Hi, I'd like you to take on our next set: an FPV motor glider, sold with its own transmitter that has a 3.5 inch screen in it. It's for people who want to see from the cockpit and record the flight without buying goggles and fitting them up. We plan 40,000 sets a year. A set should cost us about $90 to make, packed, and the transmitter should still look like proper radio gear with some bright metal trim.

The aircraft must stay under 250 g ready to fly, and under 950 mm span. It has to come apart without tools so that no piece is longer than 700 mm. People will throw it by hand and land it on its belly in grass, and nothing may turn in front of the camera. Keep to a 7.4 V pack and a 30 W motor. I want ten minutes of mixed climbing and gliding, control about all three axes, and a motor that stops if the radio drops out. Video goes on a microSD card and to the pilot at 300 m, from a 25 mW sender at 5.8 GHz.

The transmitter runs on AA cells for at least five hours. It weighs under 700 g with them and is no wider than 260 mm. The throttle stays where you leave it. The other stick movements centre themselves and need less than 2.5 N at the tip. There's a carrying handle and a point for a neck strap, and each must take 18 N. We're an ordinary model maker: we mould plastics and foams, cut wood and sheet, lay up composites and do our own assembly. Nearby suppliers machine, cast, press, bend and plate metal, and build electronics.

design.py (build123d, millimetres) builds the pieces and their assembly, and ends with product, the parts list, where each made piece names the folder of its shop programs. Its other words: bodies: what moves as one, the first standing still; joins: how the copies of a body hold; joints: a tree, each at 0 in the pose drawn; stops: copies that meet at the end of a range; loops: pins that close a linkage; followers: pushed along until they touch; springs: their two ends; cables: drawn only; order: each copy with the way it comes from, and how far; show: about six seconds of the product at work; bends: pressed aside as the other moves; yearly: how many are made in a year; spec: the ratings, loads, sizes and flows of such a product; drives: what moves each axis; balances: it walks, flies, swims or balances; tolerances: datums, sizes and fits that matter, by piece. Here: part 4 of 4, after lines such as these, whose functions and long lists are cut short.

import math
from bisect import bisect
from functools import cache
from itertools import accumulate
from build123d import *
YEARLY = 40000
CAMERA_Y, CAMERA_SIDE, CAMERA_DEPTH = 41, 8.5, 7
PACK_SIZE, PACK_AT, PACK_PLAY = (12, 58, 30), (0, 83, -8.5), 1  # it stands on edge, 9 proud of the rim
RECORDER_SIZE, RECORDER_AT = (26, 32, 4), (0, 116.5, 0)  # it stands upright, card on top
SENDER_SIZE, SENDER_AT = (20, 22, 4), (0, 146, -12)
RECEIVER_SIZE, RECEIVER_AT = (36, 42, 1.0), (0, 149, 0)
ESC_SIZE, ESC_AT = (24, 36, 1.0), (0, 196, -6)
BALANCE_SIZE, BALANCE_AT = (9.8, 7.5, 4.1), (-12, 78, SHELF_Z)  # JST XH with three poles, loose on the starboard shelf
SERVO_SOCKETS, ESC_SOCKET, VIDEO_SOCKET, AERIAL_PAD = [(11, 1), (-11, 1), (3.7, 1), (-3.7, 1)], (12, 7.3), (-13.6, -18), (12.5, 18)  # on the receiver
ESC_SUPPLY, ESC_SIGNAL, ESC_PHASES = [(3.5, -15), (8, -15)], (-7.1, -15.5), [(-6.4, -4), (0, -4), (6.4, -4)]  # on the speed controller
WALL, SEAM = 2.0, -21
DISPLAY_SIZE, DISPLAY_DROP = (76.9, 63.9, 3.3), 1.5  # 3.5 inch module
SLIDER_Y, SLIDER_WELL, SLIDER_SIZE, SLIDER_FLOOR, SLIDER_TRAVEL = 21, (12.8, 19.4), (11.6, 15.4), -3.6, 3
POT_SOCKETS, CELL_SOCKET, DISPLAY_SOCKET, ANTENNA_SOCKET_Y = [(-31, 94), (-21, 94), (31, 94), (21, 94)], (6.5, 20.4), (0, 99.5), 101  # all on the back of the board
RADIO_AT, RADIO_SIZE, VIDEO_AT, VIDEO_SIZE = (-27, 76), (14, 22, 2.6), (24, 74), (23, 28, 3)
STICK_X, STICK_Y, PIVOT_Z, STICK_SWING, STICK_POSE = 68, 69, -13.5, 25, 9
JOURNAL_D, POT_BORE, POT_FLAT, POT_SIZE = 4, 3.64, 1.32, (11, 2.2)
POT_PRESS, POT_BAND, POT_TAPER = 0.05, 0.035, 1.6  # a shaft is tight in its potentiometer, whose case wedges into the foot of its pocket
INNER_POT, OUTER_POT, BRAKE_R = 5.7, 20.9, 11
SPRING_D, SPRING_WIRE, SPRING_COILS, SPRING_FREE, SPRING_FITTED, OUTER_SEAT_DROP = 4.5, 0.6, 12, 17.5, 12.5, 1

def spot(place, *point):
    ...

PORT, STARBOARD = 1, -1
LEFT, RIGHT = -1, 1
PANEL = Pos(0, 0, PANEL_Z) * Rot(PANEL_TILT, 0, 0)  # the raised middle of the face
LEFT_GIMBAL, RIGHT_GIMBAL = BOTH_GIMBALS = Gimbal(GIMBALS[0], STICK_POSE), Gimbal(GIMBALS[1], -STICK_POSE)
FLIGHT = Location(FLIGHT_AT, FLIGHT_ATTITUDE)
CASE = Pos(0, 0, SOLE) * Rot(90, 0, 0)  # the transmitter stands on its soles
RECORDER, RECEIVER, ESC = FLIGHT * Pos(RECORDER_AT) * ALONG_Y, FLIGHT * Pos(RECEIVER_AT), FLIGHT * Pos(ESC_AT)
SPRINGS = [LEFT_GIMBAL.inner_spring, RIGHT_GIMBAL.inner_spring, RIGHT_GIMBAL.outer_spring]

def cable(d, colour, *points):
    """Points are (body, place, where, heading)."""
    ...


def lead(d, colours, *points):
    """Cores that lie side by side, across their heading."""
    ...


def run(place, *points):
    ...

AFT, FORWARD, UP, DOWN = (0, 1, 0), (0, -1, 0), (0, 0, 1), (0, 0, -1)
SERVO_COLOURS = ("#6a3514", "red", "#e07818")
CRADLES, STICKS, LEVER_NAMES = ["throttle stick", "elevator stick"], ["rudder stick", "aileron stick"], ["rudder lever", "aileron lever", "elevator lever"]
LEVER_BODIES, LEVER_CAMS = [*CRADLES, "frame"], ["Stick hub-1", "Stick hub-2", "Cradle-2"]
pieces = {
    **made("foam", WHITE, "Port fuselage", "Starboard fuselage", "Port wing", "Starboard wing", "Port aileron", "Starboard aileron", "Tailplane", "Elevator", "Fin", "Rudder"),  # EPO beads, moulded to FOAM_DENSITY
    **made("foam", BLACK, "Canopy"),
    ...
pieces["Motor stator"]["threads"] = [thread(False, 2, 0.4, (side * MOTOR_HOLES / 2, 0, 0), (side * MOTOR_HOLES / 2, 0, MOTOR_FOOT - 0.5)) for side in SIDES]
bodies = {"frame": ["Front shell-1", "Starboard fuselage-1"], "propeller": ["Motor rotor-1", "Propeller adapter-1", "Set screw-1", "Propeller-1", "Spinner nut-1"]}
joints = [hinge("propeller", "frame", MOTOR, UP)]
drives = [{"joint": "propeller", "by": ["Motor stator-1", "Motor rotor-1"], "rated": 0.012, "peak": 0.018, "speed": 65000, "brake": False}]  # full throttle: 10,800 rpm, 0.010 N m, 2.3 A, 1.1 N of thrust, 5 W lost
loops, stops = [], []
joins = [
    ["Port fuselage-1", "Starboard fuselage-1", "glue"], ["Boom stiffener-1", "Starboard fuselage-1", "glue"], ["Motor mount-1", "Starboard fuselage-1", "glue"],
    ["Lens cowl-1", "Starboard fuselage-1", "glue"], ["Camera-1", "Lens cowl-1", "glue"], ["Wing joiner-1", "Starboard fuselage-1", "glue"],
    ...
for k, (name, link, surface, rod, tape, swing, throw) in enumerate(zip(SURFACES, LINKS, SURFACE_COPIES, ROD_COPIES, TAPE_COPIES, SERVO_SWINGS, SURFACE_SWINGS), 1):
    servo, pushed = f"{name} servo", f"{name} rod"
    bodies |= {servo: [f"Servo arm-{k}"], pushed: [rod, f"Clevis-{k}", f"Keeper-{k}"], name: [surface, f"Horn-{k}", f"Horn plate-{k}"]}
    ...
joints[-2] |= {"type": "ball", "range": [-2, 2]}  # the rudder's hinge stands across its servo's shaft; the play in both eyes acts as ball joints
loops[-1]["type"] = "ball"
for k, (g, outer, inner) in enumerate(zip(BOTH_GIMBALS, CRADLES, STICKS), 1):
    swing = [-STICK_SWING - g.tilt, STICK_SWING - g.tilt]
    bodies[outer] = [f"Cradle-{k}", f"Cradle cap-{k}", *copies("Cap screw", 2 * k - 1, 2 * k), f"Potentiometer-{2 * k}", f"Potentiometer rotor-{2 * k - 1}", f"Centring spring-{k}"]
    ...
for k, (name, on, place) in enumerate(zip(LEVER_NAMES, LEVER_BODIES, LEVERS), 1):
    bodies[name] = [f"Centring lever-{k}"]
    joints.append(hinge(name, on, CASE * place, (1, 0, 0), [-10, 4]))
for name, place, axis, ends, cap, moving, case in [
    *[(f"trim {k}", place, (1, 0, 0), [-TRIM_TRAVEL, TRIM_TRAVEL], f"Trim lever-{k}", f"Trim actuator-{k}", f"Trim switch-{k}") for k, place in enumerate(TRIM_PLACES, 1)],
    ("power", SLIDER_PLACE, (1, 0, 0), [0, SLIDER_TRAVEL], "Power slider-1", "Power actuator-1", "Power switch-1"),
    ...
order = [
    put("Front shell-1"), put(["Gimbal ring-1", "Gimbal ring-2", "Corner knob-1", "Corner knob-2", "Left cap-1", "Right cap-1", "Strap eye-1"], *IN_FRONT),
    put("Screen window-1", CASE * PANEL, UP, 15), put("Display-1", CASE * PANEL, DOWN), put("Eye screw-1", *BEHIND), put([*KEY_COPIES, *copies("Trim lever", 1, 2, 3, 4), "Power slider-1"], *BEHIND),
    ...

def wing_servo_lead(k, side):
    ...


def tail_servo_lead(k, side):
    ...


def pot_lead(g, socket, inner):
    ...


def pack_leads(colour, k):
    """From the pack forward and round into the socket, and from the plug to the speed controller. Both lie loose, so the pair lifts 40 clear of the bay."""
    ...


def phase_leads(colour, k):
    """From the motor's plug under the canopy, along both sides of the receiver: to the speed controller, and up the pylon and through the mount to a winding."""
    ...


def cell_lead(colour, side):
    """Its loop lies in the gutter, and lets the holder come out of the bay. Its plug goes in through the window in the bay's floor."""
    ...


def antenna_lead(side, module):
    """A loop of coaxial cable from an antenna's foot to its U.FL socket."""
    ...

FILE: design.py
# Aircraft. Pack, 7.4 V, 9 A, with its protection board and balance lead: through the XT30 plug, which is the isolator, to the speed controller (6 A). That drives the motor (2.3 A, 4 A at its peak
# torque) by three wires and the MR30 plug, and stops it at 3 V a cell or when the signal is lost. Controller's converter, 5 V, 2 A, loaded with 1.4 A at most: to the receiver by a four-core lead and
# a 2 A plug, with the throttle and the pack's voltage; from the receiver's sockets to the four servos (0.25 A each stalled; each has its own driver and potentiometer), and through a filter to the
# recorder (0.26 A with the camera, on a flat cable) and on to the video sender (0.1 A). Receiver's regulator, 3.3 V, 50 mA: processor, gyro and radio, which reports the pack's voltage.
# Transmitter. Eight cells, 12 V, 0.25 A: through a 0.75 A fuse and the power switch to the main board's 5 V converter (video receiver, display) and 3.3 V regulator (processor, radio, four
# potentiometers, and the chip that lays menus. The potentiometers' three-core leads and the display's flat cable are one strand each
cables = [
    *pack_leads("red", 0), *pack_leads("black", 1),
    *lead(1, ("black", "blue", "red"), *run(FLIGHT, ((-PACK_SIZE[0] / 2 - 1, PACK_AT[1] + PACK_SIZE[1] / 2 - 3, 18), (-0.5, -1, 0)), ((-11, 98, 14), (-0.1, -1, -0.5))),
          *run(FLIGHT * Pos(BALANCE_AT), ((0, BALANCE_SIZE[1] / 2, BALANCE_SIZE[2] / 2), FORWARD))),
    *phase_leads("red", 0), *phase_leads("yellow", 1), *phase_leads("black", 2),
    *lead(0.9, (*SERVO_COLOURS, "white"), *run(ESC, ((*ESC_SIGNAL, ESC_SIZE[2]), UP)), *run(FLIGHT, ((-2, 173, 6), (0.6, -1, 0.3)), ((ESC_SOCKET[0] - 2, 161, 11.6), (0.4, -1, 0))), *run(RECEIVER, ((*ESC_SOCKET, 7), DOWN))),
    *wing_servo_lead(0, PORT), *wing_servo_lead(1, STARBOARD), *tail_servo_lead(2, PORT), *tail_servo_lead(3, STARBOARD),
    *lead(0.5, ["#c98a2b"] * 4, *run(FLIGHT, ((0, CAMERA_Y + CAMERA_DEPTH, -17), AFT), ((0, 70, -15.5), AFT), ((0, 106, -14.5), AFT), ((0, RECORDER_AT[1], -14), AFT))),
    *lead(0.8, ("white", "red", "black"), *run(RECEIVER, ((*VIDEO_SOCKET, 6), UP), ((VIDEO_SOCKET[0] + 0.5, VIDEO_SOCKET[1] - 5, 13.5), FORWARD)), *run(RECORDER, ((-11, -13.5, 1.2), DOWN))),
    *lead(0.8, ("yellow", "red", "black"), *run(RECORDER, ((0, 2, 1.2), UP)), *run(FLIGHT, ((0, 132, -4), AFT), ((3, 139, SENDER_AT[2] + SENDER_SIZE[2]), DOWN))),
    cable(1, "#c8c8c8", *run(RECEIVER, ((*AERIAL_PAD, RECEIVER_SIZE[2]), (0, 1, 1)), ((14, 28, 5), AFT), ((14, 50, 5), AFT))),  # control aerial, free at its end
    cable(1.2, "black", *run(FLIGHT, ((-4, 154, SENDER_AT[2] + SENDER_SIZE[2]), (0, 1, 1)), ((-7, 165, -8), AFT), ((-8, 195, -9.5), AFT))),  # video aerial
    cell_lead("red", LEFT), cell_lead("black", RIGHT),
    cable(0.3, "#c98a2b", *run(CASE * PANEL, ((0, 106, -WALL - DISPLAY_SIZE[2]), (0, 1, -0.6))), *run(CASE, ((0, 112, -7), DOWN), ((0, 106.5, -13.2), FORWARD), ((0, DISPLAY_SOCKET[1] + 3, -13.2), FORWARD))),
    *[pot_lead(g, POT_SOCKETS[2 * k + inner], inner) for k, g in enumerate(BOTH_GIMBALS) for inner in (0, 1)],
    antenna_lead(LEFT, RADIO_AT), antenna_lead(RIGHT, VIDEO_AT),
]

product = {
    "name": "FPV motor glider with screen transmitter",
    "yearly": YEARLY,
    "pieces": pieces, "bodies": bodies, "joins": joins, "joints": joints, "loops": loops, "stops": stops, "drives": drives, "order": order, "cables": cables,
    "followers": [{"joint": name, "between": [f"Centring lever-{k}", cam], "toward": 1} for k, (name, cam) in enumerate(zip(LEVER_NAMES, LEVER_CAMS), 1)],
    "springs": [{"copy": f"Centring spring-{k}", "from": [on, spot(CASE * place, 0, 0, 0)], "to": [name, spot(CASE * place, 0, 0, SPRING_FITTED)]}
                for k, (name, on, place) in enumerate(zip(LEVER_NAMES, LEVER_BODIES, SPRINGS), 1)],
    "bends": [["Friction leaf-1", "Cradle-1"]],
    "tolerances": {name: {"features": [{"at": [pot + POT_SIZE[1] / 2, 0, -(POT_BORE + POT_PRESS) / 2], "size": [-POT_BAND, POT_BAND]}]}
                   for name, pot in (("Cradle", OUTER_POT), ("Stick hub", INNER_POT))},  # the potentiometers' shafts
    "balances": True,
    "spec": {"grams": 165 + 620, "volts": 7.4, "watts": 30,
             "loads": [{"on": name, "newtons": 18, "way": [0, 0, 1]} for name in ("Handle-1", "Strap eye-1")]},  # three times the transmitter's weight
    "show": [
        {"move": {"power": SLIDER_TRAVEL, "throttle stick": -30, "elevator stick": STICK_POSE, "propeller": 360}, "seconds": 1},
        {"move": {"aileron stick": 24, "port aileron servo": -39, "starboard aileron servo": -39, "propeller": 1440}, "seconds": 1, "steady": True},
        {"move": {"aileron stick": -24, "port aileron servo": 39, "starboard aileron servo": 39, "propeller": 2520}, "seconds": 1, "steady": True},
        {"move": {"aileron stick": 0, "port aileron servo": 0, "starboard aileron servo": 0, "elevator stick": 33, "elevator servo": 25, "rudder stick": 24, "rudder servo": 27, "propeller": 3600}, "seconds": 1, "steady": True},
        {"move": {"elevator stick": -15, "elevator servo": -25, "rudder stick": -24, "rudder servo": -27, "propeller": 4680}, "seconds": 1, "steady": True},
        {"move": {"elevator stick": 0, "elevator servo": 0, "rudder stick": 0, "rudder servo": 0, "throttle stick": 0, "propeller": 5400}, "seconds": 1},
    ],
}
